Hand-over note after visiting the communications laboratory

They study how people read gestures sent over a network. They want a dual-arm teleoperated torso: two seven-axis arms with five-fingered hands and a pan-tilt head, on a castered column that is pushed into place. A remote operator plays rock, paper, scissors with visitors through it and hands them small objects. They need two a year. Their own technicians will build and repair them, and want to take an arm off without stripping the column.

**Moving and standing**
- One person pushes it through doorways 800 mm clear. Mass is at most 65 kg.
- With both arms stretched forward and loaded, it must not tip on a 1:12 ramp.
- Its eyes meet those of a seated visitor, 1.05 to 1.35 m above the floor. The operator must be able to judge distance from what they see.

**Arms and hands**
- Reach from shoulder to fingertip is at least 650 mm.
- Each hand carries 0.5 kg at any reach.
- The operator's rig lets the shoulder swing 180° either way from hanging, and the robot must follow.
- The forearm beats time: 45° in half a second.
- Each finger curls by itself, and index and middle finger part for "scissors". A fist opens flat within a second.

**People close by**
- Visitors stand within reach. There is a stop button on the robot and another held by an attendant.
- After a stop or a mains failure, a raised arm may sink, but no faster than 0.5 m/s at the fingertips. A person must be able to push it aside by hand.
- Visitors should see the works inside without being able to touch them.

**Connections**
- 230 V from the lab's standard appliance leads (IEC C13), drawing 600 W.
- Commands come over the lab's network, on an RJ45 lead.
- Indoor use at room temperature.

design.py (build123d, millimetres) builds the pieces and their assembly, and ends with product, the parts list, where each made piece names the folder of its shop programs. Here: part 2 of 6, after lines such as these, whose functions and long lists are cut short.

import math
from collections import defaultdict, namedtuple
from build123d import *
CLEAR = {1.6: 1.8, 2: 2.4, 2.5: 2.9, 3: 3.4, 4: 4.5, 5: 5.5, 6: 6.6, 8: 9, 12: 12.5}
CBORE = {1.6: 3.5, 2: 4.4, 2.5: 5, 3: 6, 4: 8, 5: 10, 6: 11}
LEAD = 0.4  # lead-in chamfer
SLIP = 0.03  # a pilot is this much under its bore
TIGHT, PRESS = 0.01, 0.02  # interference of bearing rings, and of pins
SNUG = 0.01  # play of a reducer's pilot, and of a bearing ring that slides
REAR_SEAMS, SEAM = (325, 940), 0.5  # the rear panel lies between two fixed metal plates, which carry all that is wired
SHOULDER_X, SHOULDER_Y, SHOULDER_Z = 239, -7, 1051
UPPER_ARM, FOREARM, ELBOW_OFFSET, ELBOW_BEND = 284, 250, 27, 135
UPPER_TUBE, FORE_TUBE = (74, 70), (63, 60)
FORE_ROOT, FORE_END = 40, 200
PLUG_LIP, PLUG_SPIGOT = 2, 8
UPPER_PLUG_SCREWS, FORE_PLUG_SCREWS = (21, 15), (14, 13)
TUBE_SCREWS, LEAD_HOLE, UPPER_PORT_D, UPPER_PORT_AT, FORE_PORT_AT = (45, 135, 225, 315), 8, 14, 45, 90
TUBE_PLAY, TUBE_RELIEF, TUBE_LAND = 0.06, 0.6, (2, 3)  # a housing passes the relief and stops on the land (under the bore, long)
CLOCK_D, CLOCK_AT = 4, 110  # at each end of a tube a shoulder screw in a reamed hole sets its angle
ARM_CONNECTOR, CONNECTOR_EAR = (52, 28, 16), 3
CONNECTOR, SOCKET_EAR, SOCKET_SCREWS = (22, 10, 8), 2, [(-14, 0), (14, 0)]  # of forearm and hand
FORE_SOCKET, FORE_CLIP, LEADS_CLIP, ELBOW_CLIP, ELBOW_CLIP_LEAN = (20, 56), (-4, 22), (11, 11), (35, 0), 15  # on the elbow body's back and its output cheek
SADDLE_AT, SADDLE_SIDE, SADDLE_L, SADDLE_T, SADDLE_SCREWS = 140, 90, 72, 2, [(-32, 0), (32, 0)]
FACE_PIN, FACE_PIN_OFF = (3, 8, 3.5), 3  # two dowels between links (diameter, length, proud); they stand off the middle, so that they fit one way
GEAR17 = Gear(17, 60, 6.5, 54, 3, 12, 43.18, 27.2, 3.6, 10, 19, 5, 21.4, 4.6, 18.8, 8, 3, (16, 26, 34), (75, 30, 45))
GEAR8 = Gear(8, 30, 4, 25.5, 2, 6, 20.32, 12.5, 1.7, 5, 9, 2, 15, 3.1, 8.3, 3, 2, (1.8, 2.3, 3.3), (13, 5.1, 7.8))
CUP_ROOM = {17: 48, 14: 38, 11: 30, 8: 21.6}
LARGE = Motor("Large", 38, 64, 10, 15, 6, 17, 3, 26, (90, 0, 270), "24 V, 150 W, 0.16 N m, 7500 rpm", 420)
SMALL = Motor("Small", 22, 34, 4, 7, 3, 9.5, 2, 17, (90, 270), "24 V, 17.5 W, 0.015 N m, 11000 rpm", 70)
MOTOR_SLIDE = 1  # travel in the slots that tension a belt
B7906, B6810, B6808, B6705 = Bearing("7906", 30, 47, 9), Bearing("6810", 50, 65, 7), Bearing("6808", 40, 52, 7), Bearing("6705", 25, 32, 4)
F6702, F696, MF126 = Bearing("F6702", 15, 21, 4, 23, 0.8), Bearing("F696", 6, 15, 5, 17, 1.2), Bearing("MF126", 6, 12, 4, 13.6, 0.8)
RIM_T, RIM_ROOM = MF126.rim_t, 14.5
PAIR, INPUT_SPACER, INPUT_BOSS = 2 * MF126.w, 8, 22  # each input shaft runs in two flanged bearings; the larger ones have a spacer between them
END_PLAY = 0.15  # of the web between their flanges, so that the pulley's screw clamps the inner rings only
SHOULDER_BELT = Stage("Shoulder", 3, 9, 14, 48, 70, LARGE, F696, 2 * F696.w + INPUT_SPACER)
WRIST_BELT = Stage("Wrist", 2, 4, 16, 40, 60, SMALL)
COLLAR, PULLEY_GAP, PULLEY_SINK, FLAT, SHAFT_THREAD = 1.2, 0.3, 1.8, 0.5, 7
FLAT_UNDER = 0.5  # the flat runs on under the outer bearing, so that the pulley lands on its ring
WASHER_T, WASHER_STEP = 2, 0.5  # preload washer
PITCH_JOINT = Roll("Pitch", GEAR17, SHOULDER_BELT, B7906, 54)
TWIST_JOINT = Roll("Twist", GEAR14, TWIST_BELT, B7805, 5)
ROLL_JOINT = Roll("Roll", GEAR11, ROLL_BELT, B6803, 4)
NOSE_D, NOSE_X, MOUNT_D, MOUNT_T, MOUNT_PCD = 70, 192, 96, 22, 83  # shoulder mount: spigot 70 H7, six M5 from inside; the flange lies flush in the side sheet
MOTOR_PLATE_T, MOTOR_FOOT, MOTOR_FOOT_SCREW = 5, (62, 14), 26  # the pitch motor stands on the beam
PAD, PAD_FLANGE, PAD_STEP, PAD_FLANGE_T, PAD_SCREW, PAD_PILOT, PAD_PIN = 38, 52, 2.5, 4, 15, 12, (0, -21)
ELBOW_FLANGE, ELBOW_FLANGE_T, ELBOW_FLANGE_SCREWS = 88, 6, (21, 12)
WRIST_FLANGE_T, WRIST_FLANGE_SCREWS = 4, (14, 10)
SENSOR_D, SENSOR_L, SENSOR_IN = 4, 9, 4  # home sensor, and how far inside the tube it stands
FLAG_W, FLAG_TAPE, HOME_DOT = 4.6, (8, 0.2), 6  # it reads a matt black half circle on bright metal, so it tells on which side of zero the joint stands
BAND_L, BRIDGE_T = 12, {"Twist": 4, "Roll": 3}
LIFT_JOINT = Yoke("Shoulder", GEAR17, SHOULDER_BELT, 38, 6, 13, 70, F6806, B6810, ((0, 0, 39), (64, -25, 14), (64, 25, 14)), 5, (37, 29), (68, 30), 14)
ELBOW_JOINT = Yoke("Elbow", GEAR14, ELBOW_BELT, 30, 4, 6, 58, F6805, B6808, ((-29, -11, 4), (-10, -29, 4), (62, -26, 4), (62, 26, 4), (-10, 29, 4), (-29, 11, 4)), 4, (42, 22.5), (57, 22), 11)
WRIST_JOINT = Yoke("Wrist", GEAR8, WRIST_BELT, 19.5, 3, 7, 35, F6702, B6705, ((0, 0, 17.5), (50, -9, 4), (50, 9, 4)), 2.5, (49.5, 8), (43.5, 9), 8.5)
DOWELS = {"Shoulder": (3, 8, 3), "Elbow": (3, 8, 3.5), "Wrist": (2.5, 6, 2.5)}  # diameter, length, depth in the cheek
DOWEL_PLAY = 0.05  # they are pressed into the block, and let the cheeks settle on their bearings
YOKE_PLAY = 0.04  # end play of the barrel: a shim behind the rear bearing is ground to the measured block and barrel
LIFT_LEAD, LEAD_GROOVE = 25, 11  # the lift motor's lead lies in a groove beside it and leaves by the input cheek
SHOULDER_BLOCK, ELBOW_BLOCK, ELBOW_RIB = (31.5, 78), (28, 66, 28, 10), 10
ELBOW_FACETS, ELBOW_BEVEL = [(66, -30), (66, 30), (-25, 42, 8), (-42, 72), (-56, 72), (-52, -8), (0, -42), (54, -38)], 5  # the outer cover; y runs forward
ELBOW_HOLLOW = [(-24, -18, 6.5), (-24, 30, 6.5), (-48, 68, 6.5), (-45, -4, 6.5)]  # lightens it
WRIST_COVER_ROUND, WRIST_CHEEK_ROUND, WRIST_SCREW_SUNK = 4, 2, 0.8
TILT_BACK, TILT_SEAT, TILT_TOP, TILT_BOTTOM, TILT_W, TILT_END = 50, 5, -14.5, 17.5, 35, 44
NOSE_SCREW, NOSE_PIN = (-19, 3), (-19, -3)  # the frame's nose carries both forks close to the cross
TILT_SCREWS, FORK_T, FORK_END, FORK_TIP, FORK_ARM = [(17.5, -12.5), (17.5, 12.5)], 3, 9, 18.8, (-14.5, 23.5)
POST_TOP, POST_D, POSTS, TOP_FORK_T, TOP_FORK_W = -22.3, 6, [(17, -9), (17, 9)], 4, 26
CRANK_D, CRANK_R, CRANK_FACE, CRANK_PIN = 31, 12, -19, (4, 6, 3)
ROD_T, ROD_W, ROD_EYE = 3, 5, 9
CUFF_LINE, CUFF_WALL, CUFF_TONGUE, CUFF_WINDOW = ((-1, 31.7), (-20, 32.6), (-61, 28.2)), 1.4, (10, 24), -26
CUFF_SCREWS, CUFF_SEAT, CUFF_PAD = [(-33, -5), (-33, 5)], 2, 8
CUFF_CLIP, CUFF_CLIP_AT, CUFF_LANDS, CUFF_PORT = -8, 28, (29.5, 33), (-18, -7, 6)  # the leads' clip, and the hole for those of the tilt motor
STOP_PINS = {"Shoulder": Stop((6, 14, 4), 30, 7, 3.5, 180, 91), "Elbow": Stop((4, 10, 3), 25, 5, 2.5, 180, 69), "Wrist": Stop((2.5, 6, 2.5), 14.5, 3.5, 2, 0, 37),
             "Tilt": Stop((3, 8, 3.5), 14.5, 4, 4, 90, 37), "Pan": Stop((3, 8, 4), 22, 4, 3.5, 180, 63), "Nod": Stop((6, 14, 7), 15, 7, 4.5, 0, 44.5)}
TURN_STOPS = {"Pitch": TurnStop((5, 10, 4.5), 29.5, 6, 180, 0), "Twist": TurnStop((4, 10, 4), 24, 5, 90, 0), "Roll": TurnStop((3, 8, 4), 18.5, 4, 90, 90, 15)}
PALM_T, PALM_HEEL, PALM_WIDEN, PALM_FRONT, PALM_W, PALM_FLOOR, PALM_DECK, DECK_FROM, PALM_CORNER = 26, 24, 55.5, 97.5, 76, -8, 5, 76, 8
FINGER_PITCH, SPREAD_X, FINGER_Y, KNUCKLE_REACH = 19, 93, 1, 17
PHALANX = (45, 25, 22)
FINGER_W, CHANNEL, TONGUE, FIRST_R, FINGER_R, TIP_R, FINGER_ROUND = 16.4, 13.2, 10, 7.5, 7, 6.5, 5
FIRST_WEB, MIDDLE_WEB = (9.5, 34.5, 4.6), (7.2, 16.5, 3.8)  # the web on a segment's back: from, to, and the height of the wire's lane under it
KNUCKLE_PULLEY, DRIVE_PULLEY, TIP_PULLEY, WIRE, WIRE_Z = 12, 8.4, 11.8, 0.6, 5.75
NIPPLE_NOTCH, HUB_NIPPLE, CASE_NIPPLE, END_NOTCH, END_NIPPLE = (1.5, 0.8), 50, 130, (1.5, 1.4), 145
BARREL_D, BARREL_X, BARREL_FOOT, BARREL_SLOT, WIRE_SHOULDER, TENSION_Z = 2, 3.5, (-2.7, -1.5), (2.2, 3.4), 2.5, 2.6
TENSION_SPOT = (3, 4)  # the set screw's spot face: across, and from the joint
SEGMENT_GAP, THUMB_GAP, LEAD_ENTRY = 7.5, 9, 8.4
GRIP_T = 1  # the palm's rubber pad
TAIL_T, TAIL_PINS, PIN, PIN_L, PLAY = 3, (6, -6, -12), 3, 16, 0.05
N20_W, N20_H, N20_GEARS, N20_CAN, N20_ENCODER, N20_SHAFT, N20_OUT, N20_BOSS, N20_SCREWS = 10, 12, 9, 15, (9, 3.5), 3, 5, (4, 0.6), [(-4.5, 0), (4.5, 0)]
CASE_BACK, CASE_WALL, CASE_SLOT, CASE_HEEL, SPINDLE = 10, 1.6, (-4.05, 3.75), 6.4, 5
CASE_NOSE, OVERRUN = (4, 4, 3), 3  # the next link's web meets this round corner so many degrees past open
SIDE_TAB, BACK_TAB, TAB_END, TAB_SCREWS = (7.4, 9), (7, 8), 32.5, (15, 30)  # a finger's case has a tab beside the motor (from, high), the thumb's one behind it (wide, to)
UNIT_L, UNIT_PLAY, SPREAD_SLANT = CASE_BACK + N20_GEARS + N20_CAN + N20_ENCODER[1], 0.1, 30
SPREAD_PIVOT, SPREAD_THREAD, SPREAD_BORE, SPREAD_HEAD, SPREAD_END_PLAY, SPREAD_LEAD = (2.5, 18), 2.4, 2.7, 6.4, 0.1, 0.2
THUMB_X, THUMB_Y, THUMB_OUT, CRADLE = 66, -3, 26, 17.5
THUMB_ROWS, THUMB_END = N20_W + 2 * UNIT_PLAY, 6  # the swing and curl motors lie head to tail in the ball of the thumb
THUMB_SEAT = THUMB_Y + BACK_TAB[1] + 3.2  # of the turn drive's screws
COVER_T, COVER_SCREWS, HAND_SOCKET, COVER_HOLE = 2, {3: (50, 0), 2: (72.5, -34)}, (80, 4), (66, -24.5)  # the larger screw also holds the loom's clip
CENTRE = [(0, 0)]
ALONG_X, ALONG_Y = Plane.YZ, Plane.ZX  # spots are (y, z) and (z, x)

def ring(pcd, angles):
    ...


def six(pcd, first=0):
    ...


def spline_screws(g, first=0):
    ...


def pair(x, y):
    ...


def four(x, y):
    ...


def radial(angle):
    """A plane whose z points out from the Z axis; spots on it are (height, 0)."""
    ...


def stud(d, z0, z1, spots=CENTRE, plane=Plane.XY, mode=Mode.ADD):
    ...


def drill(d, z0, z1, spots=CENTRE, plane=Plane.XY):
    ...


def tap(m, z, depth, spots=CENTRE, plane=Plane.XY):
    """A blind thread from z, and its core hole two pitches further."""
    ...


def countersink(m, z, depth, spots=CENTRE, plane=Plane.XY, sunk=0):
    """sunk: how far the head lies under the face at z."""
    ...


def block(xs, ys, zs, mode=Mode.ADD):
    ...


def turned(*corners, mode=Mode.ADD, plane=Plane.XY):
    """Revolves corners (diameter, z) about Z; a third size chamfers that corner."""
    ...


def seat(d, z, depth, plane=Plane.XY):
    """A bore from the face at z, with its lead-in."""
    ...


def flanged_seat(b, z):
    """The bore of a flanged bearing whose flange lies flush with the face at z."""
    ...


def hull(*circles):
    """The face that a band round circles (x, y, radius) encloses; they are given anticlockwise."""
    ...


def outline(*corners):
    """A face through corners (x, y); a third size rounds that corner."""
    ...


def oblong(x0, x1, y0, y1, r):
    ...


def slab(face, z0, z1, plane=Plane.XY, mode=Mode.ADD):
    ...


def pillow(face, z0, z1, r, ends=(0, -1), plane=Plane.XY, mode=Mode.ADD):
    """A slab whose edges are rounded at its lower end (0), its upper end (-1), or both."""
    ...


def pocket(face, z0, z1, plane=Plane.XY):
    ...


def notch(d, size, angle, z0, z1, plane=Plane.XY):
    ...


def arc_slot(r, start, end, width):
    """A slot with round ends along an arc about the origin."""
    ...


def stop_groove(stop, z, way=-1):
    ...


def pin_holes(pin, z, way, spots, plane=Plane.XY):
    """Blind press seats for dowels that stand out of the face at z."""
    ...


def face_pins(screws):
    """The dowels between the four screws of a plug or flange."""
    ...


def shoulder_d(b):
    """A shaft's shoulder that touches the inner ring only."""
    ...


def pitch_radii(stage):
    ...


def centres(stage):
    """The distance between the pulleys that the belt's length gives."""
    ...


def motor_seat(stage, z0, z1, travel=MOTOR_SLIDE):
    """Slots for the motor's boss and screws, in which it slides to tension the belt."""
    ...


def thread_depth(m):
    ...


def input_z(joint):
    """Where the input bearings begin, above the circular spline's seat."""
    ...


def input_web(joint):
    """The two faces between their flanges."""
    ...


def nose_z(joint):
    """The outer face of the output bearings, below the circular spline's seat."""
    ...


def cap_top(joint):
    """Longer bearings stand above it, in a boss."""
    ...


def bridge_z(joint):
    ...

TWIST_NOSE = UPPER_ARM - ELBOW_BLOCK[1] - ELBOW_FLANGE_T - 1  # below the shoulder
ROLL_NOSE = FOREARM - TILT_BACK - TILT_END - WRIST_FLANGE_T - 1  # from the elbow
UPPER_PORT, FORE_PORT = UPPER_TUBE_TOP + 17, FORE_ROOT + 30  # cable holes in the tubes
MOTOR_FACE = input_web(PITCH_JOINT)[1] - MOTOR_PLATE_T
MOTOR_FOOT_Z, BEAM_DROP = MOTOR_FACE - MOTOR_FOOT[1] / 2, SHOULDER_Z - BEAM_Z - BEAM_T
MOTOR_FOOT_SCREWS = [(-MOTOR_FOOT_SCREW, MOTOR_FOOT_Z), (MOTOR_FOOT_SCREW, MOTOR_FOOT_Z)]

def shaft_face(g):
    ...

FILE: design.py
def shaft_end(joint):
    """An output shaft from its pilot in the flexspline to the shoulder. Only the outer bearing is pressed on; the inner one slides, to take its preload."""
    g, b, nose, end = joint.gear, joint.bearing, nose_z(joint), shaft_face(joint.gear)
    pilot = -g.cup + g.boss_t - 0.5
    return [(0, pilot), (g.bore - SNUG, pilot, LEAD), (g.bore - SNUG, end), (b.d - SNUG, end, LEAD), (b.d - SNUG, nose + b.w + 1), (b.d + TIGHT, nose + b.w), (b.d + TIGHT, nose), (shoulder_d(b), nose)]


def flexspline_taps(g, z):
    tap(g.boss_m, z, -thread_depth(g.boss_m), six(g.boss_pcd))


PAD_Z = nose_z(PITCH_JOINT) - (SHOULDER_X - PAD - NOSE_X)


def make_pitch_shaft():
    back, step, stop = nose_z(PITCH_JOINT) - 1, PAD_Z + PAD_STEP, TURN_STOPS["Pitch"]
    with BuildPart() as shaft:
        turned(*shaft_end(PITCH_JOINT), (shoulder_d(B7906), back), (NOSE_D, back, LEAD), (NOSE_D, step, LEAD), (PAD_FLANGE, step), (PAD_FLANGE, PAD_Z, LEAD),
               (PAD_PILOT - SLIP, PAD_Z), (PAD_PILOT - SLIP, PAD_Z - 2.5, LEAD), (0, PAD_Z - 2.5))
        flexspline_taps(GEAR17, shaft_face(GEAR17))
        drill(CLEAR[4], PAD_Z, back, four(PAD_SCREW, PAD_SCREW))
        drill(CBORE[4], PAD_Z + PAD_FLANGE_T, back, four(PAD_SCREW, PAD_SCREW))
        drill(FACE_PIN[0] + DOWEL_PLAY, PAD_Z, back, [PAD_PIN])
        drill(stop.pin[0] - PRESS, step, back, ring(2 * stop.r, (stop.pin_at, stop.pin_at + 180)))  # one for each arm
    return shaft.part


def flange_shaft(joint, d, t, m, screws):
    back, stop = nose_z(joint) - 1, TURN_STOPS[joint.name]
    with BuildPart() as shaft:
        turned(*shaft_end(joint), (shoulder_d(joint.bearing), back), (d, back, min(1, t / 6)), (d, back - t, LEAD), (0, back - t))
        flexspline_taps(joint.gear, shaft_face(joint.gear))
        countersink(m, back, -t, four(*screws))
        drill(FACE_PIN[0] + DOWEL_PLAY, back - t, back, face_pins(screws))
        drill(stop.pin[0] - PRESS, back - t, back, ring(2 * stop.r, [stop.pin_at]))
    return shaft.part


def make_elbow_flange_shaft():
    return flange_shaft(TWIST_JOINT, ELBOW_FLANGE, ELBOW_FLANGE_T, 4, ELBOW_FLANGE_SCREWS)


def make_wrist_flange_shaft():
    return flange_shaft(ROLL_JOINT, FORE_TUBE[1] - 2, WRIST_FLANGE_T, 3, WRIST_FLANGE_SCREWS)


def flange_flag(bore):
    """A half ring of matt black, self-adhesive foil, wider than the sensor that it passes under."""
    d, t = bore - 2 * SENSOR_IN, FLAG_TAPE[1]
    with BuildPart() as foil:
        stud(d + FLAG_W, 0, t)
        drill(d - FLAG_W, 0, t)
        block((-bore, bore), (-bore, 0), (0, t), Mode.SUBTRACT)
    return foil.part


def make_twist_flag():
    return flange_flag(UPPER_TUBE[1])


def make_roll_flag():
    return flange_flag(FORE_TUBE[1])


def preload_washer(joint, stock):
    """Its rim bears on the inner ring and its step seats on the shaft; the step is ground until that preloads the bearings. stock: left on the step."""
    g, rim, step, low = joint.gear, shoulder_d(joint.bearing), joint.bearing.d - 1, -WASHER_STEP - stock
    with BuildPart() as washer:
        turned((g.bore, low), (step, low), (step, 0), (rim, 0), (rim, WASHER_T), (g.bore, WASHER_T))
        drill(g.boss_m + 0.2, low, WASHER_T, six(g.boss_pcd))
    return washer.part


def make_pitch_preload_washer(stock=0):
    return preload_washer(PITCH_JOINT, stock)


def make_twist_preload_washer(stock=0):
    return preload_washer(TWIST_JOINT, stock)


def make_roll_preload_washer(stock=0):
    return preload_washer(ROLL_JOINT, stock)


def make_pitch_motor_plate():
    """Its foot, toward +x, stands on the beam, so that the motor stays in the chest when the arm comes off."""
    (w, long), sole, top = MOTOR_FOOT, BEAM_DROP - MOTOR_PLATE_T, MOTOR_FACE + MOTOR_PLATE_T
    with BuildPart() as plate:
        slab(hull((centres(SHOULDER_BELT), 0, LARGE.d / 2), (sole - 1, 1 - w / 2, 1), (BEAM_DROP - 1, 1 - w / 2, 1), (BEAM_DROP - 1, w / 2 - 1, 1), (sole - 1, w / 2 - 1, 1)), MOTOR_FACE - long, top)
        block((0, sole), (-w, w), (MOTOR_FACE - long, MOTOR_FACE), Mode.SUBTRACT)
        motor_seat(SHOULDER_BELT, MOTOR_FACE, top, 2 * MOTOR_SLIDE)
        drill(CLEAR[4], sole, BEAM_DROP, MOTOR_FOOT_SCREWS, ALONG_X)
    return plate.part


BRIDGE_SCREWS, CAP_SINK = (120, 180, 240), 4


def input_cap(joint):
    g, bore, (web, face), top = joint.gear, joint.stage.bearing.od, input_web(joint), cap_top(joint)
    room, boss = round(g.pd) + 1, [(INPUT_BOSS, top), (INPUT_BOSS, face, LEAD)] if face > top else []
    with BuildPart() as cap:
        turned((room, g.w), (g.od - SNUG, g.w, LEAD), (g.od - SNUG, g.w + 2.5), (g.od + 6, g.w + 2.5), (g.od + 6, top, LEAD), *boss, (bore, face, 0.2), (bore, web, 0.2), (room, web))
        drill(g.m + 0.2, g.w, top, spline_screws(g, 30))
        drill(CBORE[g.m], top - CAP_SINK, top, spline_screws(g, 30))
        if joint is not PITCH_JOINT:
            tap(g.m, top, -8, ring(g.pcd, BRIDGE_SCREWS))
    return cap.part


def make_pitch_cap():
    return input_cap(PITCH_JOINT)


def make_twist_cap():
    return input_cap(TWIST_JOINT)


def make_roll_cap():
    return input_cap(ROLL_JOINT)


def motor_bridge(joint):
    g, stage, foot, under = joint.gear, joint.stage, cap_top(joint), bridge_z(joint)
    top, far = under + BRIDGE_T[joint.name], g.od
    with BuildPart() as bridge:
        slab(hull((0, 0, g.od / 2 + 3), (centres(stage), 0, stage.motor.d / 2)), foot, top)
        block((-4, far), (-far, far), (foot, under), Mode.SUBTRACT)
        drill(2 * pitch_radii(stage)[0] + 5, foot, under)
        motor_seat(stage, under, top)
        drill(g.m + MOTOR_SLIDE, foot, top, ring(g.pcd, BRIDGE_SCREWS))  # the motor's screws lie underneath, so the bridge slides to tension the belt
    return bridge.part


def make_twist_motor_bridge():
    return motor_bridge(TWIST_JOINT)


def make_roll_motor_bridge():
    return motor_bridge(ROLL_JOINT)


def input_shaft(joint):
    """Carries the wave generator below its collar, and the bearings and the pulley above it."""
    g, z = joint.gear, input_z(joint)
    hub, collar, step = g.w + g.proud, max(g.shaft + 2, 8), shoulder_d(MF126)
    end = z + joint.stage.span + PULLEY_GAP + joint.stage.width + 1 - PULLEY_SINK - 0.3
    with BuildPart() as shaft:
        turned((0, 0.3), (g.shaft - SNUG, 0.3, 0.3), (g.shaft - SNUG, hub), (collar, hub), (collar, z - 0.4), (step, z - 0.4), (step, z), (MF126.d, z), (MF126.d, end, 0.3), (0, end))
        block((MF126.d / 2 - FLAT, MF126.d), (-MF126.d, MF126.d), (z + joint.stage.span - FLAT_UNDER, end), Mode.SUBTRACT)
        tap(3, end, -SHAFT_THREAD)
    return shaft.part


def make_input_spacer():
    """Between the inner rings of the larger input bearings."""
    with BuildPart() as spacer:
        turned((F696.d + 0.1, 0), (shoulder_d(F696), 0), (shoulder_d(F696), INPUT_SPACER), (F696.d + 0.1, INPUT_SPACER))
    return spacer.part


def make_pitch_input_shaft():
    return input_shaft(PITCH_JOINT)


def make_shoulder_input_shaft():
    return input_shaft(LIFT_JOINT)


def make_twist_input_shaft():
    return input_shaft(TWIST_JOINT)


def make_elbow_input_shaft():
    return input_shaft(ELBOW_JOINT)


def make_roll_input_shaft():
    return input_shaft(ROLL_JOINT)


def make_wrist_input_shaft():
    return input_shaft(WRIST_JOINT)


# ---------------------------------------------------------------- arm tubes: z runs along the arm from the plug's back

PLUG_SCREWS = (0, 60, 180, 240, 300)  # none lies in the crook of the elbow


def tube_plug(tube, lip, screws):
    top = PLUG_LIP + PLUG_SPIGOT
    with BuildPart() as plug:
        turned((0, 0), (lip, 0, LEAD), (lip, PLUG_LIP), (tube[1] - TUBE_PLAY, PLUG_LIP), (tube[1] - TUBE_PLAY, top, LEAD), (0, top))
        drill(CLEAR[4], 0, top, four(*screws))
        drill(CBORE[4], top - 4.5, top, four(*screws))
        drill(FACE_PIN[0] + DOWEL_PLAY, 0, top, face_pins(screws))
        for angle in (*PLUG_SCREWS, CLOCK_AT):
            tap(3, tube[1] / 2, -6, [(PLUG_LIP + PLUG_SPIGOT / 2, 0)], radial(angle))
    return plug.part


def make_upper_arm_plug():
    return tube_plug(UPPER_TUBE, UPPER_TUBE[0], UPPER_PLUG_SCREWS)


def make_forearm_plug():
    return tube_plug(FORE_TUBE, FORE_TUBE[0] + 1, FORE_PLUG_SCREWS)


def arm_tube(tube, length, housing, port, port_d, port_angle, tapped=()):
    (outside, bore), (step, long), land = tube, TUBE_LAND, housing - BAND_L
    mouth = [(bore + TUBE_RELIEF, length, 0.3), (bore + TUBE_RELIEF, housing + 1), (bore, housing)] if housing < length else [(bore, length, LEAD)]
    with BuildPart() as shell:
        turned((bore, PLUG_LIP, LEAD), (outside, PLUG_LIP, 0.3), (outside, length, 0.3), *mouth, (bore, land), (bore - step, land), (bore - step, land - long), (bore, land - long))
        for z, angles in ((PLUG_LIP + PLUG_SPIGOT / 2, PLUG_SCREWS), (housing - BAND_L / 2, TUBE_SCREWS)):
            for angle in angles:
                drill(CLEAR[3], 0, outside, [(z, 0)], radial(angle))
            drill(CLOCK_D, 0, outside, [(z, 0)], radial(CLOCK_AT))
        drill(port_d, 0, outside, [(port, 0)], radial(port_angle))
        for z in tapped:
            drill(3, 0, outside, [(z, 0)], radial(SADDLE_SIDE))
    return shell.part


def make_upper_arm_tube():
    top = SHOULDER_BLOCK[1]
    return arm_tube(UPPER_TUBE, TWIST_NOSE - top, TWIST_NOSE - top, UPPER_PORT - top, UPPER_PORT_D, UPPER_PORT_AT, [SADDLE_AT - top + z for z, _ in SADDLE_SCREWS])


def make_forearm_tube():
    return arm_tube(FORE_TUBE, FORE_END - FORE_ROOT, ROLL_NOSE - FORE_ROOT, FORE_PORT - FORE_ROOT, LEAD_HOLE, FORE_PORT_AT)


def make_connector_saddle():
    """Seats the arm's connector on the back of the upper arm; x runs along the tube, whose crown is z = 0."""
    r, (_, w, _) = UPPER_TUBE[0] / 2, ARM_CONNECTOR
    with BuildPart() as saddle:
        block((-SADDLE_L / 2, SADDLE_L / 2), (-w / 2, w / 2), (-SADDLE_T, SADDLE_T))
        drill(2 * r, -SADDLE_L, SADDLE_L, [(0, -r)], ALONG_X)
        drill(CLEAR[3], -SADDLE_T, SADDLE_T, SADDLE_SCREWS)
    return saddle.part


# ---------------------------------------------------------------- shoulder, elbow and wrist yokes

def output_journals(joint):
    """(diameter, from, to) of the output cheek's journal and of its pilot in the flexspline."""
    g, face = joint.gear, joint.seat - joint.gear.cup
    return [(joint.front.d + TIGHT, 1 - joint.half, face), (g.bore - SNUG, face, face + g.boss_t - 0.5)]


def output_cheek(joint, stock):
    """Its spigot carries a bearing and the flexspline. stock: left on it for grinding."""
    g, b, inner, outer = joint.gear, joint.front, -joint.half, -joint.half - joint.cheek
    face, (pin, _, deep) = joint.seat - g.cup, DOWELS[joint.name]
    spigot = [corner for d, low, top in output_journals(joint) for corner in ((d + 2 * stock, low), (d + 2 * stock, top, LEAD + stock))]
    with BuildPart() as cheek:
        slab(hull(*joint.outline), outer, inner)
        if joint is WRIST_JOINT:
            fillet(cheek.edges().group_by(Axis.Z)[0], WRIST_CHEEK_ROUND)
        turned((0, inner), (shoulder_d(b), inner), (shoulder_d(b), inner + 1), *spigot, (0, spigot[-1][1]))
        flexspline_taps(g, face)
        countersink(joint.m, outer, joint.cheek, pair(*joint.screw))
        stop_groove(STOP_PINS[joint.name], inner)
        if joint is LIFT_JOINT:
            drill(pin + DOWEL_PLAY, inner, inner - deep - 0.5, pair(*joint.dowel))
            drill(6, outer, outer + 9)  # grease plug
            drill(5, outer, face + g.boss_t)
        else:
            drill(pin + DOWEL_PLAY, inner, outer, pair(*joint.dowel))
        if joint is ELBOW_JOINT:
            drill(LEAD_HOLE, inner, outer, [(centres(joint.stage), 0)])  # the motor's lead
            drill(3, inner, outer, [ELBOW_CLIP])
    return cheek.part


def make_shoulder_output_cheek(stock=0):
    return output_cheek(LIFT_JOINT, stock)


def make_elbow_output_cheek(stock=0):
    return output_cheek(ELBOW_JOINT, stock)


def make_wrist_output_cheek(stock=0):
    return output_cheek(WRIST_JOINT, stock)


def input_journal(joint):
    """(diameter, from, to) of the input cheek's spigot."""
    return joint.rear.d - SNUG, joint.half - 1 - joint.rear.w, joint.half


def input_cheek(joint, stock):
    """Its spigot slides into the rear bearing and has the input shaft's bearings inside; the motor stands on its inner face. stock: left on it for grinding."""
    (d, end, inner), outer, web = input_journal(joint), joint.half + joint.cheek, joint.seat + input_web(joint)[0]
    boss = [(INPUT_BOSS, end), (INPUT_BOSS, web, LEAD)] if web < end else []
    with BuildPart() as cheek:
        slab(hull(*joint.outline), inner, outer)
        turned((0, inner), (d + 2 * stock, inner), (d + 2 * stock, end, LEAD + stock), *boss, (0, min(web, end)))
        drill(joint.stage.bearing.od, web, outer)
        if not boss:
            drill(RIM_ROOM, end, web)
        motor_seat(joint.stage, inner, outer)
        drill(CLEAR[joint.m], inner, outer, pair(*joint.screw))
        drill(DOWELS[joint.name][0] + DOWEL_PLAY, inner, outer, pair(*joint.dowel))
        if joint is LIFT_JOINT:
            drill(LEAD_HOLE, inner, outer, [(centres(joint.stage), LIFT_LEAD)])
    return cheek.part


def make_shoulder_input_cheek(stock=0):
    return input_cheek(LIFT_JOINT, stock)


def make_elbow_input_cheek(stock=0):
    return input_cheek(ELBOW_JOINT, stock)


def make_wrist_input_cheek(stock=0):
    return input_cheek(WRIST_JOINT, stock)


SHIM_T = 1 - YOKE_PLAY


def yoke_shim(joint, stock):
    """Lies between the rear bearing's inner ring and the input cheek. stock: left on it for grinding."""
    bore, rim = joint.rear.d + 0.1, shoulder_d(joint.rear)
    with BuildPart() as shim:
        turned((bore, -stock), (rim, -stock), (rim, SHIM_T), (bore, SHIM_T))
    return shim.part


def make_shoulder_shim(stock=0):
    return yoke_shim(LIFT_JOINT, stock)


def make_elbow_shim(stock=0):
    return yoke_shim(ELBOW_JOINT, stock)


def make_wrist_shim(stock=0):
    return yoke_shim(WRIST_JOINT, stock)


def cover_span(joint):
    return joint.half + joint.cheek, joint.half + joint.cheek + joint.cover


def belt_room(joint, sunk=0):
    stage, (low, top) = joint.stage, cover_span(joint)
    pocket(hull((0, 0, round(pitch_radii(stage)[0] + 2)), (centres(stage), 0, stage.motor.pcd / 2 + stage.motor.m + 0.8)), low, low + stage.bearing.rim_t + stage.width + 2.3)
    countersink(joint.m, top, -joint.cover, pair(*joint.screw), sunk=sunk)


def make_shoulder_belt_cover():
    (x, y), span, motor = LIFT_JOINT.screw, cover_span(LIFT_JOINT), centres(SHOULDER_BELT)
    with BuildPart() as cover:
        slab(hull((0, 0, 28), (x, -y, 8), (56, 0, 20), (x, y, 8)), *span)
        belt_room(LIFT_JOINT)
        pocket(hull((motor, LIFT_LEAD, 6.2), (motor + 10, LIFT_LEAD + 5, 6.2)), *span)  # room for the lead's grommet
    return cover.part


def handed(corners, side):
    return outline(*[(c[0], side * c[1], *c[2:]) for c in corners][::side])


def elbow_cover(side):
    """The faceted outer cheek, whose chin runs down under the bent forearm."""
    low, top = cover_span(ELBOW_JOINT)
    with BuildPart() as cover:
        slab(handed(ELBOW_FACETS, side), low, top)
        chamfer(cover.edges().group_by(Axis.Z)[-1], ELBOW_BEVEL)
        belt_room(ELBOW_JOINT)
        pocket(handed(ELBOW_HOLLOW, side), low, top - 2.5)
    return cover.part


def make_left_elbow_cover():
    return elbow_cover(1)


def make_right_elbow_cover():
    return elbow_cover(-1)


def make_wrist_belt_cover():
    with BuildPart() as cover:
        pillow(hull(*WRIST_JOINT.outline), *cover_span(WRIST_JOINT), WRIST_COVER_ROUND, [-1])
        belt_room(WRIST_JOINT, WRIST_SCREW_SUNK)
    return cover.part

def barrel_bores(joint, stop_at=0):
    g, end, stop = joint.gear, joint.half - 1, STOP_PINS[joint.name]
    pin_holes(stop.pin, -end, 1, ring(2 * stop.r, [stop_at]))
    flanged_seat(joint.front, -end)
    drill(CUP_ROOM[g.size], joint.front.w - end, joint.seat)
    drill(g.od, joint.seat, end)
    seat(joint.rear.od - TIGHT, end, -joint.rear.w)
    tap(g.m, joint.seat, -thread_depth(g.m), spline_screws(g, 30))


def make_shoulder_barrel():
    """Its pad, toward +x, is screwed to the pitch shaft."""
    end = LIFT_JOINT.half - 1
    with BuildPart() as barrel:
        slab(hull((0, 0, LIFT_JOINT.barrel / 2), (PAD - 4, -19, 4), (PAD - 4, 19, 4)), -end, end)
        barrel_bores(LIFT_JOINT)
        drill(PAD_PILOT, PAD - 3.5, PAD, CENTRE, ALONG_X)
        tap(4, PAD, -7, four(PAD_SCREW, PAD_SCREW), ALONG_X)
        pin_holes(FACE_PIN, PAD, -1, [PAD_PIN], ALONG_X)
    return barrel.part


def fore_clips(side):
    """The screws of the clips beside the forearm's connector: the loom comes in across the arm, and the leads leave along it."""
    return [(FORE_CLIP[0], side * FORE_CLIP[1]), (LEADS_CLIP[0], -side * LEADS_CLIP[1])]


def elbow_back(side):
    """The face of the elbow body that carries the forearm's connector, which stands at its origin."""
    return Plane((FORE_SOCKET[0], side * FORE_SOCKET[1], 0), x_dir=(1, 0, 0), z_dir=(0, side, 0))


def elbow_body(side):
    """The elbow's barrel, with the lug that carries the forearm toward +x."""
    end, out = ELBOW_JOINT.half - 1, ELBOW_OFFSET
    lug = [(0, 0, ELBOW_JOINT.barrel / 2), (FORE_ROOT - 2, side * 8, 2), (FORE_ROOT - 4, side * (FORE_SOCKET[1] - 4), 4), (-4, side * (FORE_SOCKET[1] - 8), 8)]
    window = [(-1, side * 38, 5), (22, side * 31, 5), (22, side * 42, 5), (0, side * 41, 5)]
    with BuildPart() as body:
        slab(hull(*lug[::side]), -end, end)
        pocket(hull(*window[::side]), -end, -ELBOW_RIB)
        pocket(hull(*window[::side]), ELBOW_RIB, end)
        barrel_bores(ELBOW_JOINT, side * ELBOW_BEND / 2)
        face = Plane((FORE_ROOT, side * out, 0), x_dir=(0, 0, -side), z_dir=(1, 0, 0))
        tap(4, 0, -8, four(*FORE_PLUG_SCREWS), face)
        pin_holes(FACE_PIN, 0, -1, face_pins(FORE_PLUG_SCREWS), face)
        tap(2, 0, -5, SOCKET_SCREWS, elbow_back(side))
        tap(3, 0, -7, fore_clips(side), elbow_back(side))
    return body.part


def make_left_elbow_body():
    return elbow_body(1)


def make_right_elbow_body():
    return elbow_body(-1)


TRUNNION_D, TRUNNION_ROOTS = MF126.d + TIGHT / 2, (FORK_TIP - RIM_T, POST_TOP + RIM_T)


def make_wrist_cross(stock=0):
    """The wrist's barrel, with the side tilt's trunnions along y and the rod's lever toward -y. stock: left on them for grinding."""
    end, r, step = WRIST_JOINT.half - 1, WRIST_JOINT.barrel / 2, shoulder_d(MF126)
    (low, high), journal, lead = TRUNNION_ROOTS, TRUNNION_D + 2 * stock, 0.3 + stock
    with BuildPart() as cross:
        slab(hull((0, 0, r), (8, r - 1, 1), (-8, r - 1, 1), (0, 0, r), (-8, 1 - r, 1), (8, 1 - r, 1)), -end, end)
        slab(hull((0, 0, 6), (-CRANK_R, 0, ROD_EYE / 2)), CRANK_FACE, 1 - r, ALONG_Y)
        turned((0, r - 1), (step, r - 1), (step, low), (journal, low), (journal, low + MF126.w, lead), (0, low + MF126.w), plane=ALONG_Y)
        turned((0, 1 - r), (step, 1 - r), (step, high), (journal, high), (journal, high - MF126.w, lead), (0, high - MF126.w), plane=ALONG_Y)
        pin_holes(CRANK_PIN, CRANK_FACE, 1, [(-CRANK_R, 0)], ALONG_Y)
        barrel_bores(WRIST_JOINT)
    return cross.part


def cheek_holes(joint, plane=Plane.XY):
    pin, length, deep = DOWELS[joint.name]
    for way in (-1, 1):
        tap(joint.m, way * joint.half, -way * (2 * joint.m + 4), pair(*joint.screw), plane)
        drill(pin - PRESS, way * joint.half, way * (joint.half - length + deep - 0.5), pair(*joint.dowel), plane)


def motor_bay(joint, mouth):
    """The bore that the motor lies in, open toward the barrel."""
    c = centres(joint.stage)
    drill(joint.stage.motor.d + 2, -joint.half, joint.half, [(c, 0)])
    block((0, c), (-mouth, mouth), (-joint.half, joint.half), Mode.SUBTRACT)


def make_shoulder_block():
    j, (near, far) = LIFT_JOINT, SHOULDER_BLOCK
    w, r = j.outline[0][2], j.outline[1][2]
    with BuildPart() as part:
        slab(outline((near, -w, 2), (far, -w, r), (far, w, r), (near, w, 2)), -j.half, j.half)
        drill(j.barrel + 4, -j.half, j.half)
        motor_bay(j, 12)
        cheek_holes(j)
        tap(4, far, -8, four(*UPPER_PLUG_SCREWS), ALONG_X)
        pin_holes(FACE_PIN, far, -1, face_pins(UPPER_PLUG_SCREWS), ALONG_X)
        pocket(hull((centres(j.stage), 0, LEAD_GROOVE / 2), (centres(j.stage), LIFT_LEAD, LEAD_GROOVE / 2)), -j.half, j.half)
    return part.part


def make_elbow_block():
    j, (near, far, w, cut) = ELBOW_JOINT, ELBOW_BLOCK
    with BuildPart() as part:
        slab(outline((near, cut - w), (near + cut, -w), (far, -w), (far, w), (near + cut, w), (near, w - cut)), -j.half, j.half)
        motor_bay(j, 14)
        cheek_holes(j)
        tap(4, far, -8, four(*ELBOW_FLANGE_SCREWS), ALONG_X)
        pin_holes(FACE_PIN, far, -1, four(ELBOW_FLANGE_SCREWS[0], FACE_PIN_OFF), ALONG_X)  # a pair for each arm
    return part.part


# ---------------------------------------------------------------- wrist side tilt: x runs to the elbow, z to the toothed belt

def make_wrist_frame():
    g, w, r, stop = GEAR8, TILT_W / 2, POST_D / 2, STOP_PINS["Tilt"]
    with BuildPart() as frame:
        slab(hull((0, 0, w), (*NOSE_SCREW, r + 0.5), (*NOSE_PIN, r + 0.5), (0, 0, w), (TILT_END - 2, 2 - w, 2), (TILT_END - 2, w - 2, 2)), TILT_TOP, TILT_BOTTOM)
        stud(POST_D, POST_TOP, TILT_TOP, POSTS)
        slab(hull((*NOSE_SCREW, r), (*NOSE_PIN, r)), POST_TOP, TILT_TOP)
        flanged_seat(F6702, TILT_TOP)
        drill(CUP_ROOM[8], TILT_TOP + F6702.w, TILT_SEAT)
        seat(g.od, TILT_BOTTOM, TILT_SEAT - TILT_BOTTOM)
        tap(g.m, TILT_SEAT, -thread_depth(g.m), spline_screws(g, 30))
        drill(SMALL.d + 1.5, POST_TOP, TILT_BOTTOM, [(centres(WRIST_BELT), 0)])
        for z, into, spots in ((TILT_BOTTOM, -1, TILT_SCREWS), (POST_TOP, 1, POSTS)):
            tap(2.5, z, 7 * into, [*spots, NOSE_SCREW])
            pin_holes(DOWELS["Wrist"], z, into, [NOSE_PIN])
        pin_holes(stop.pin, TILT_TOP, 1, ring(2 * stop.r, [stop.middle]))
        tap(3, TILT_END, -7, four(*WRIST_FLANGE_SCREWS), ALONG_X)
        pin_holes(FACE_PIN, TILT_END, -1, face_pins(WRIST_FLANGE_SCREWS), ALONG_X)
    return frame.part


FORK_PILOT = (GEAR8.od - SNUG, TILT_BOTTOM + FORK_T + 2 * RIM_T + END_PLAY - PAIR, TILT_BOTTOM)  # diameter, from, to


def make_wrist_drive_fork(stock=0):
    """Closes the reducer, carries its motor, and reaches forward to the cross. stock: left on its pilot for grinding."""
    (d, web, _), w, top, (root, crown) = FORK_PILOT, TILT_W / 2, TILT_BOTTOM + FORK_T, FORK_ARM
    with BuildPart() as fork:
        slab(hull((-TILT_BACK, 0, FORK_END), (0, -0.5, w - 0.5), (TILT_END - 7, 8 - w, 6), (TILT_END - 7, w - 8, 6), (0, 0.5, w - 0.5)), TILT_BOTTOM, crown)
        block((root, TILT_END), (-TILT_W, TILT_W), (top, crown), Mode.SUBTRACT)
        block((-2 * TILT_BACK, 25 - TILT_BACK), (-w, w), (TILT_BOTTOM, FORK_TIP), Mode.SUBTRACT)
        turned((0, web), (d + 2 * stock, web, LEAD + stock), (d + 2 * stock, TILT_BOTTOM), (0, TILT_BOTTOM))
        drill(MF126.od, web, crown, [(0, 0), (-TILT_BACK, 0)])
        motor_seat(WRIST_BELT, TILT_BOTTOM, top)
        countersink(2.5, top, -FORK_T, TILT_SCREWS)
        countersink(2.5, crown, TILT_BOTTOM - crown, [NOSE_SCREW])
        drill(DOWELS["Wrist"][0] + DOWEL_PLAY, TILT_BOTTOM, crown, [NOSE_PIN])
        drill(2, FORK_TIP, crown, CUFF_SCREWS)
    return fork.part


def make_wrist_top_fork():
    low, y = POST_TOP - TOP_FORK_T, TOP_FORK_W / 2 - 4
    with BuildPart() as fork:
        slab(hull((-TILT_BACK, 0, FORK_END), (-TILT_BACK / 2, -y, 4), (POSTS[0][0], -y, 4), (POSTS[0][0], y, 4), (-TILT_BACK / 2, y, 4)), low, POST_TOP)
        drill(MF126.od, low, POST_TOP, [(0, 0), (-TILT_BACK, 0)])
        drill(2, low, POST_TOP, CUFF_SCREWS)
        countersink(2.5, low, TOP_FORK_T, [*POSTS, NOSE_SCREW])
        drill(DOWELS["Wrist"][0] + DOWEL_PLAY, low, POST_TOP, [NOSE_PIN])
    return fork.part


CUFF_FORKS = {"Wrist top cuff": POST_TOP - TOP_FORK_T, "Wrist drive cuff": FORK_ARM[1]}  # the faces that the shells are screwed to
CUFF_CLIP_PLANE = Plane((CUFF_CLIP, 0, 0), x_dir=(0, 0, 1), z_dir=(0, 1, 0)).rotated((-CUFF_CLIP_AT, 0, 0))


def cuff_barrel(less, mode):
    line = [(x, r - less) for x, r in CUFF_LINE]
    with BuildSketch() as section:
        with BuildLine():
            ThreePointArc(*line)
            Polyline(line[-1], (line[-1][0], 0), (line[0][0], 0), line[0])
        make_face()
    revolve(section.sketch, Axis.X, mode=mode)


def wrist_cuff(fork):
    """The wrist's cheeks swing in the windows beside its tongue."""
    way, (tip, root), far = math.copysign(1, fork), CUFF_TONGUE, FORE_TUBE[0]
    nose = -TILT_BACK - tip
    with BuildPart() as cuff:
        slab(outline((0, -far), (0, far), (CUFF_WINDOW, far), (CUFF_WINDOW, root, 8), (CUFF_WINDOW - 10, tip + 4, 14), (nose, tip - 2, tip - 1), (nose, 2 - tip, tip - 1), (CUFF_WINDOW - 10, -tip - 4, 14),
                     (CUFF_WINDOW, -root, 8), (CUFF_WINDOW, -far)), way * SEAM / 2, way * far)
        cuff_barrel(CUFF_WALL, Mode.SUBTRACT)
        slab(hull(*[(x, y, CUFF_PAD / 2) for x, y in CUFF_SCREWS]), fork, way * far)
        cuff_barrel(0, Mode.INTERSECT)
        drill(CLEAR[2], fork, way * far, CUFF_SCREWS)
        drill(CBORE[2], fork + way * CUFF_SEAT, way * far, CUFF_SCREWS)
        if way < 0:
            stud(CUFF_PAD + 1, *CUFF_LANDS, CENTRE, CUFF_CLIP_PLANE)
            drill(CLEAR[3], *CUFF_LANDS, CENTRE, CUFF_CLIP_PLANE)
            drill(CUFF_PORT[2], 0, far, [CUFF_PORT[1::-1]], ALONG_Y)
    return cuff.part


def make_wrist_top_cuff():
    return wrist_cuff(CUFF_FORKS["Wrist top cuff"])


def make_wrist_drive_cuff():
    return wrist_cuff(CUFF_FORKS["Wrist drive cuff"])


def make_wrist_crank():
    """The side tilt's output: flexspline seat, both journals and the crank disc in one."""
    g, face, step, high = GEAR8, TILT_SEAT - GEAR8.cup, shoulder_d(MF126), POST_TOP + RIM_T
    with BuildPart() as crank:
        turned((0, face + 1.2), (g.bore - SNUG, face + 1.2, 0.3), (g.bore - SNUG, face), (F6702.d + TIGHT, face, LEAD), (F6702.d + TIGHT, TILT_TOP), (shoulder_d(F6702), TILT_TOP), (shoulder_d(F6702), TILT_TOP - 0.5),
               (CRANK_D, TILT_TOP - 0.5), (CRANK_D, CRANK_FACE), (step, CRANK_FACE), (step, high), (TRUNNION_D, high), (TRUNNION_D, high - MF126.w, 0.3), (0, high - MF126.w))
        stop_groove(STOP_PINS["Tilt"], CRANK_FACE, 1)
        drill(CRANK_PIN[0] - PRESS, CRANK_FACE, TILT_TOP, [(0, -CRANK_R)])
        flexspline_taps(g, face)
    return crank.part


def eyed_link(length, width, eye, bore, t):
    with BuildPart() as link:
        with BuildSketch():
            Rectangle(length, width, align=(Align.MIN, Align.CENTER))
            with Locations((0, 0), (length, 0)):
                Circle(eye / 2)
        extrude(amount=t)
        drill(bore, 0, t, [(0, 0), (length, 0)])
    return link.part


def make_wrist_rod():
    """Its greased bronze eyes run on hardened pins."""
    return eyed_link(TILT_BACK, ROD_W, ROD_EYE, CRANK_PIN[0] + SLIP, ROD_T)


# ---------------------------------------------------------------- hand

FINGERS = {"index": 1.5, "middle": 0.5, "ring": -0.5, "little": -1.5}  # pitches toward the thumb
SPREAD_Y = PALM_FLOOR + CHANNEL / 2  # middle of the spread motor
SPINDLE_END = PIN_L / 2 - 0.1
SPREAD_SPINDLE_Y = PALM_DECK + TAIL_T - SPINDLE_END
SPREAD_SPINDLE_TOP = PALM_FLOOR + SPREAD_PIVOT[1] - SPREAD_END_PLAY - SPREAD_SPINDLE_Y


def palm_plan(side, start):
    """Seen from the back of the hand, as (z, x)."""
    w, half, root = WRIST_JOINT.half, PALM_W / 2, THUMB_OUT - THUMB_GAP
    edge = [(-w, start), (-w, PALM_WIDEN), (-half, PALM_WIDEN, 14), (-half, PALM_FRONT, PALM_CORNER), (half, PALM_FRONT, PALM_CORNER), (half, THUMB_X + 16, 5),
            (half - 8, THUMB_X + 11, 5), (root, THUMB_X + 11, 2.7), (root, THUMB_X - 10, 3), (w, THUMB_X - 12), (w, start)]
    return outline(*[(side * c[0], *c[1:]) for c in edge][::-side])


def palm_rim():
    """The line along which the palm's side of the hand is rounded."""
    return oblong(-PALM_W / 2, PALM_W / 2, 0, PALM_FRONT, PALM_CORNER)


def spread_motor_spot(side, back):
    """A place (z, x) on the spread motor's axis, behind the ring finger's pivot."""
    a = math.radians(SPREAD_SLANT)
    return side * (FINGERS["ring"] * FINGER_PITCH - back * math.sin(a)), SPREAD_X - back * math.cos(a)


def thumb_screws(side):
    return [(side * (THUMB_OUT - back), THUMB_X) for back in TAB_SCREWS]


def palm(side):
    top, wide, high = PALM_T / 2, N20_W / 2 + UNIT_PLAY, CASE_HEEL + 3 * UNIT_PLAY
    pivots = {name: (side * k * FINGER_PITCH, SPREAD_X) for name, k in FINGERS.items()}
    spread_screws = [spread_motor_spot(side, back) for back in TAB_SCREWS]
    middle_screws = [(pivots["middle"][0], SPREAD_X + x) for x in TAIL_PINS[1:]]
    bed = outline((-high, -UNIT_L - 1, 3), (high, -UNIT_L - 1, 3), (high, -CASE_BACK), (FINGER_R + 1, 0, 3), (FINGER_R + 1, 20), (-FINGER_R - 1, 20), (-FINGER_R - 1, 0, 3), (-high, -CASE_BACK))
    with BuildPart() as part:
        slab(palm_plan(side, PALM_HEEL), -top, top, ALONG_Y)
        pillow(palm_rim(), -top, top, FINGER_ROUND, [0], ALONG_Y, Mode.INTERSECT)
        motor_bay(WRIST_JOINT, 10)
        cheek_holes(WRIST_JOINT)
        block((DECK_FROM, 2 * PALM_FRONT), (PALM_DECK, top), (-PALM_W, PALM_W), Mode.SUBTRACT)
        pocket(Pos(*pivots["ring"]) * Rot(0, 0, -side * SPREAD_SLANT) * bed, PALM_FLOOR, top, ALONG_Y)
        pocket(oblong(*sorted((side * (THUMB_OUT - UNIT_L - 8), side * PALM_W)), THUMB_X - wide, THUMB_X + wide, 3), -top, THUMB_Y + BACK_TAB[1], ALONG_Y)
        tap(3, PALM_DECK, -6, [pivots["index"], pivots["little"]], ALONG_Y)
        tap(2, PALM_DECK, -6, middle_screws, ALONG_Y)
        tap(2, PALM_FLOOR, -3, [pivots["ring"]], ALONG_Y)
        drill(CLEAR[1.6], -top, PALM_FLOOR, spread_screws, ALONG_Y)
        drill(CBORE[1.6], -top, PALM_FLOOR - 2.6, spread_screws, ALONG_Y)
        drill(CLEAR[1.6], 0, top, thumb_screws(side), ALONG_Y)
        drill(CBORE[1.6], THUMB_SEAT, top, thumb_screws(side), ALONG_Y)
        for m, (x, z) in COVER_SCREWS.items():
            tap(m, top, -2 * m - 1, [(side * z, x)], ALONG_Y)
    return part.part


def make_left_palm():
    return palm(1)


def make_right_palm():
    return palm(-1)


def make_hand_cover():
    """Flat, so one piece serves both hands; x runs to the thumb."""
    with BuildPart() as cover:
        slab(palm_plan(1, 2 * PALM_HEEL - 4), 0, COVER_T)
        for m, (x, z) in COVER_SCREWS.items():
            drill(CLEAR[m], 0, COVER_T, [(z, x)])
        drill(2, 0, COVER_T, [(HAND_SOCKET[1] + z, HAND_SOCKET[0]) for z, _ in SOCKET_SCREWS])
        drill(LEAD_HOLE, 0, COVER_T, [COVER_HOLE[::-1]])  # leads of the motors in the palm
    return cover.part


PALM_GRIP = [(-17, 36, 3), (16, 36, 3), (16, 80, 1), (32, 80, 3), (32, 91, 3), (-32, 91, 3), (-32, 60, 8), (-17, 60, 1)]


def make_palm_pad():
    """Flat like the cover; it closes the slot of the thumb's turn motor."""
    with BuildPart() as pad:
        slab(outline(*PALM_GRIP), 0, GRIP_T)
    return pad.part


def gear_case(top):
    """Two plates carry the spindle, and the wall between them the motor; the tip wire's fixed pulley stands on one of them."""
    half, heel = TONGUE / 2, 1 - CASE_BACK
    slab(hull((0, 0, FINGER_R), CASE_NOSE, (heel, top - 1, 1), (heel, 1 - CASE_HEEL, 1)), -half, half)
    stud(DRIVE_PULLEY, 0.2 - CHANNEL / 2, 0)
    notch(DRIVE_PULLEY, NIPPLE_NOTCH, CASE_NIPPLE, -CHANNEL / 2, -half)
    pocket(oblong(*CASE_SLOT, CASE_WALL - CASE_BACK, 20, 2.1), -20, 20, ALONG_Y)
    drill(SPINDLE + SLIP, -CHANNEL, CHANNEL)
    drill(N20_BOSS[0] + SLIP, -CASE_BACK, 0, CENTRE, ALONG_X)
    drill(CLEAR[1.6], -CASE_BACK, 0, N20_SCREWS, ALONG_X)


def make_finger_gear_case():
    (root, high), wide = SIDE_TAB, CHANNEL / 2
    with BuildPart() as case:
        gear_case(CASE_HEEL)
        block((-CASE_BACK, -root), (-high / 2, high / 2), (-wide, -TONGUE / 2))
        block((-TAB_END, -CASE_BACK), (-high / 2, high / 2), (-wide, -N20_W / 2 - PLAY))
        drill(1.6, -wide, 0, [(-back, 0) for back in TAB_SCREWS])
    return case.part


def make_thumb_gear_case():
    wide, top = BACK_TAB
    with BuildPart() as case:
        gear_case(top)
        block((-TAB_END, 1 - CASE_BACK), (N20_H / 2 + PLAY, top), (-wide / 2, wide / 2))
        drill(1.6, 0, top, [(0, -back) for back in TAB_SCREWS], ALONG_Y)
    return case.part


def make_finger_spindle():
    end = SPINDLE_END
    with BuildPart() as spindle:
        turned((0, -end), (SPINDLE, -end, LEAD), (SPINDLE, end, LEAD), (0, end))
        block((SPINDLE / 2 - FLAT, SPINDLE), (-SPINDLE, SPINDLE), (-end, end), Mode.SUBTRACT)
    return spindle.part


def make_spread_spindle():
    """Its head lies on the ring knuckle, under that of the pivot screw."""
    end, top = SPINDLE_END, SPREAD_SPINDLE_TOP
    with BuildPart() as spindle:
        turned((SPREAD_BORE, -end), (SPINDLE, -end, LEAD), (SPINDLE, end), (SPREAD_HEAD, end), (SPREAD_HEAD, top), (SPREAD_BORE, top))
        block((SPINDLE / 2 - FLAT, SPINDLE), (-SPINDLE, SPINDLE), (-end, top), Mode.SUBTRACT)
    return spindle.part


PULLEY_Z = (TONGUE / 2 + 0.1, CHANNEL / 2 - 0.2)


def make_wire_pulley(stock=0):
    """Drives the knuckle's wire; where there is none, it is the joint's thrust washer. stock: left on it for grinding."""
    span = (PULLEY_Z[0] - stock, PULLEY_Z[1])
    with BuildPart() as pulley:
        stud(DRIVE_PULLEY, *span)
        flat_bore(SPINDLE + SLIP, *span, Mode.SUBTRACT)
        notch(DRIVE_PULLEY, NIPPLE_NOTCH, HUB_NIPPLE, *span)
    return pulley.part


SPREAD_SEAT, SWING_SEAT = Plane((-KNUCKLE_REACH, 0, 0), x_dir=(1, 0, 0), z_dir=(0, 1, 0)), Plane((CRADLE, 0, 0), x_dir=(-1, 0, 0), z_dir=(0, 1, 0))


def spindle_seat(plane=Plane.XY):
    flat_bore(SPINDLE - PRESS, -FINGER_W, FINGER_W, Mode.SUBTRACT, plane)


def wire_shoulder(pulley):
    """The centre of the round shoulder between a driven pulley's rim and the barrel's slot."""
    return BARREL_X - BARREL_SLOT[0] / 2 - WIRE_SHOULDER, WIRE_SHOULDER - pulley / 2 - 0.02


def wire_anchor(pulley, way):
    """Notch, shoulder, slot and tensioning thread of a driven pulley. The wire lies toward z = way, and its barrel toward x = way."""
    plane, (x, y), (w, long), r = Plane((0, 0, 0), x_dir=(way, 0, 0), z_dir=(0, 0, way)), wire_shoulder(pulley), BARREL_SLOT, BARREL_D / 2
    land = (TONGUE / 2, CHANNEL / 2, plane)
    notch(pulley, END_NOTCH, END_NIPPLE, *land)
    pocket(Pos(x, y) * arc_slot(WIRE_SHOULDER + r, -90, 0, 2 * r), *land)
    pocket(hull((x + WIRE_SHOULDER + r, y, r), (x + WIRE_SHOULDER + r, 0, r)), *land)
    pocket(oblong(BARREL_X - w / 2, BARREL_X + w / 2, -long / 2, long / 2, r), BARREL_FOOT[1], CHANNEL / 2, plane)
    drill(BARREL_D + 0.1, *BARREL_FOOT, [(BARREL_X, 0)], plane)
    drill(2, -FINGER_R, 0, [(way * TENSION_Z, way * BARREL_X)], ALONG_Y)
    drill(TENSION_SPOT[0], -FINGER_R, -TENSION_SPOT[1], [(way * TENSION_Z, way * BARREL_X)], ALONG_Y)


def knuckle(pivot):
    """The origin is the finger's first joint; the tail swings on the palm."""
    r, under = FINGER_R, PALM_DECK - FINGER_Y
    end = -KNUCKLE_REACH + TAIL_PINS[2] - 3
    with BuildPart() as part:
        slab(outline((end, under), (-r - 1, under, 2), (-r - 1, -r, 4), (0, -r), (0, r), (end, r)), -TONGUE / 2, TONGUE / 2)
        stud(2 * r, -TONGUE / 2, TONGUE / 2)
        stud(KNUCKLE_PULLEY, 0.1 - CHANNEL / 2, CHANNEL / 2 - 0.1)
        wire_anchor(KNUCKLE_PULLEY, 1)
        drill(PIN - PRESS, -CHANNEL, CHANNEL)
        drill(2 if pivot else CLEAR[2], 0, r, [(0, x - KNUCKLE_REACH) for x in (TAIL_PINS[:2] if pivot == "round" else TAIL_PINS[1:])], ALONG_Y)
        if pivot == "driven":
            spindle_seat(SPREAD_SEAT)
            turned((0, r), (SPINDLE + 2 * SPREAD_LEAD, r), (0, r - SPINDLE / 2 - SPREAD_LEAD), mode=Mode.SUBTRACT, plane=SPREAD_SEAT)
        if pivot == "round":
            drill(4, 0, r, [(0, -KNUCKLE_REACH)], ALONG_Y)
    return part.part


def make_knuckle():
    return knuckle("round")


def make_middle_knuckle():
    return knuckle(None)


def make_ring_knuckle():
    return knuckle("driven")


def channel(start, end, high, half=CHANNEL / 2):
    """Hollows a segment from the palm side, leaving two walls and the web on its back."""
    block((-20, 60), (-20, high), (-half, half), Mode.SUBTRACT)
    pocket(oblong(-half, half, -30, start, 2.1), 0, 20, ALONG_Y)
    pocket(oblong(-half, half, end, 80, 2.1), 0, 20, ALONG_Y)


def first_profile():
    return hull((0, 0, FIRST_R), (PHALANX[0], 0, FIRST_R))


def make_first_finger_segment():
    """Holds the motor and its gear case, whose head is the middle joint."""
    half, bed = FINGER_W / 2, N20_W / 2 + UNIT_PLAY
    with BuildPart() as part:
        pillow(first_profile(), -half, half, FINGER_ROUND)
        block((PHALANX[0] - SEGMENT_GAP, 2 * PHALANX[0]), (-20, 20), (-half, half), Mode.SUBTRACT)
        channel(*FIRST_WEB)
        block((0, PHALANX[0]), (0, N20_H / 2 + UNIT_PLAY), (-bed, bed), Mode.SUBTRACT)
        countersink(1.6, -half, half, [(PHALANX[0] - back, 0) for back in TAB_SCREWS])
        drill(PIN + PLAY, -half, half)
    return part.part


SEGMENT_WALL = (FINGER_W - CHANNEL) / 2
THUMB_BACK = BACK_TAB[1] + SEGMENT_WALL
THUMB_TAB_SPOTS = [(way * THUMB_ROWS / 2, x) for way in (-1, 1) for x in TAB_SCREWS]


def thumb_profile():
    return oblong(THUMB_END, PHALANX[0] - THUMB_END, -FIRST_R, THUMB_BACK, FINGER_ROUND + 0.5)


def make_first_thumb_segment():
    """The ball of the thumb; either row takes either drive, so it serves both hands."""
    half, tabs = THUMB_ROWS + SEGMENT_WALL, (THUMB_ROWS + BACK_TAB[0]) / 2 + UNIT_PLAY
    with BuildPart() as part:
        pillow(thumb_profile(), -half, half, FINGER_ROUND)
        channel(PHALANX[0] - FIRST_WEB[1] + 2, FIRST_WEB[1] - 2, N20_H / 2 + UNIT_PLAY, THUMB_ROWS)
        block((0, PHALANX[0]), (0, BACK_TAB[1]), (-tabs, tabs), Mode.SUBTRACT)
        countersink(1.6, THUMB_BACK, -SEGMENT_WALL, THUMB_TAB_SPOTS, ALONG_Y)
    return part.part


def middle_profile():
    return hull((0, 0, FIRST_R), (PHALANX[1], 0, FINGER_R))


def make_middle_segment():
    half = FINGER_W / 2
    with BuildPart() as part:
        pillow(middle_profile(), -half, half, FINGER_ROUND)
        channel(*MIDDLE_WEB)
        spindle_seat()
        drill(PIN + PLAY, -half, half, [(PHALANX[1], 0)])
    return part.part
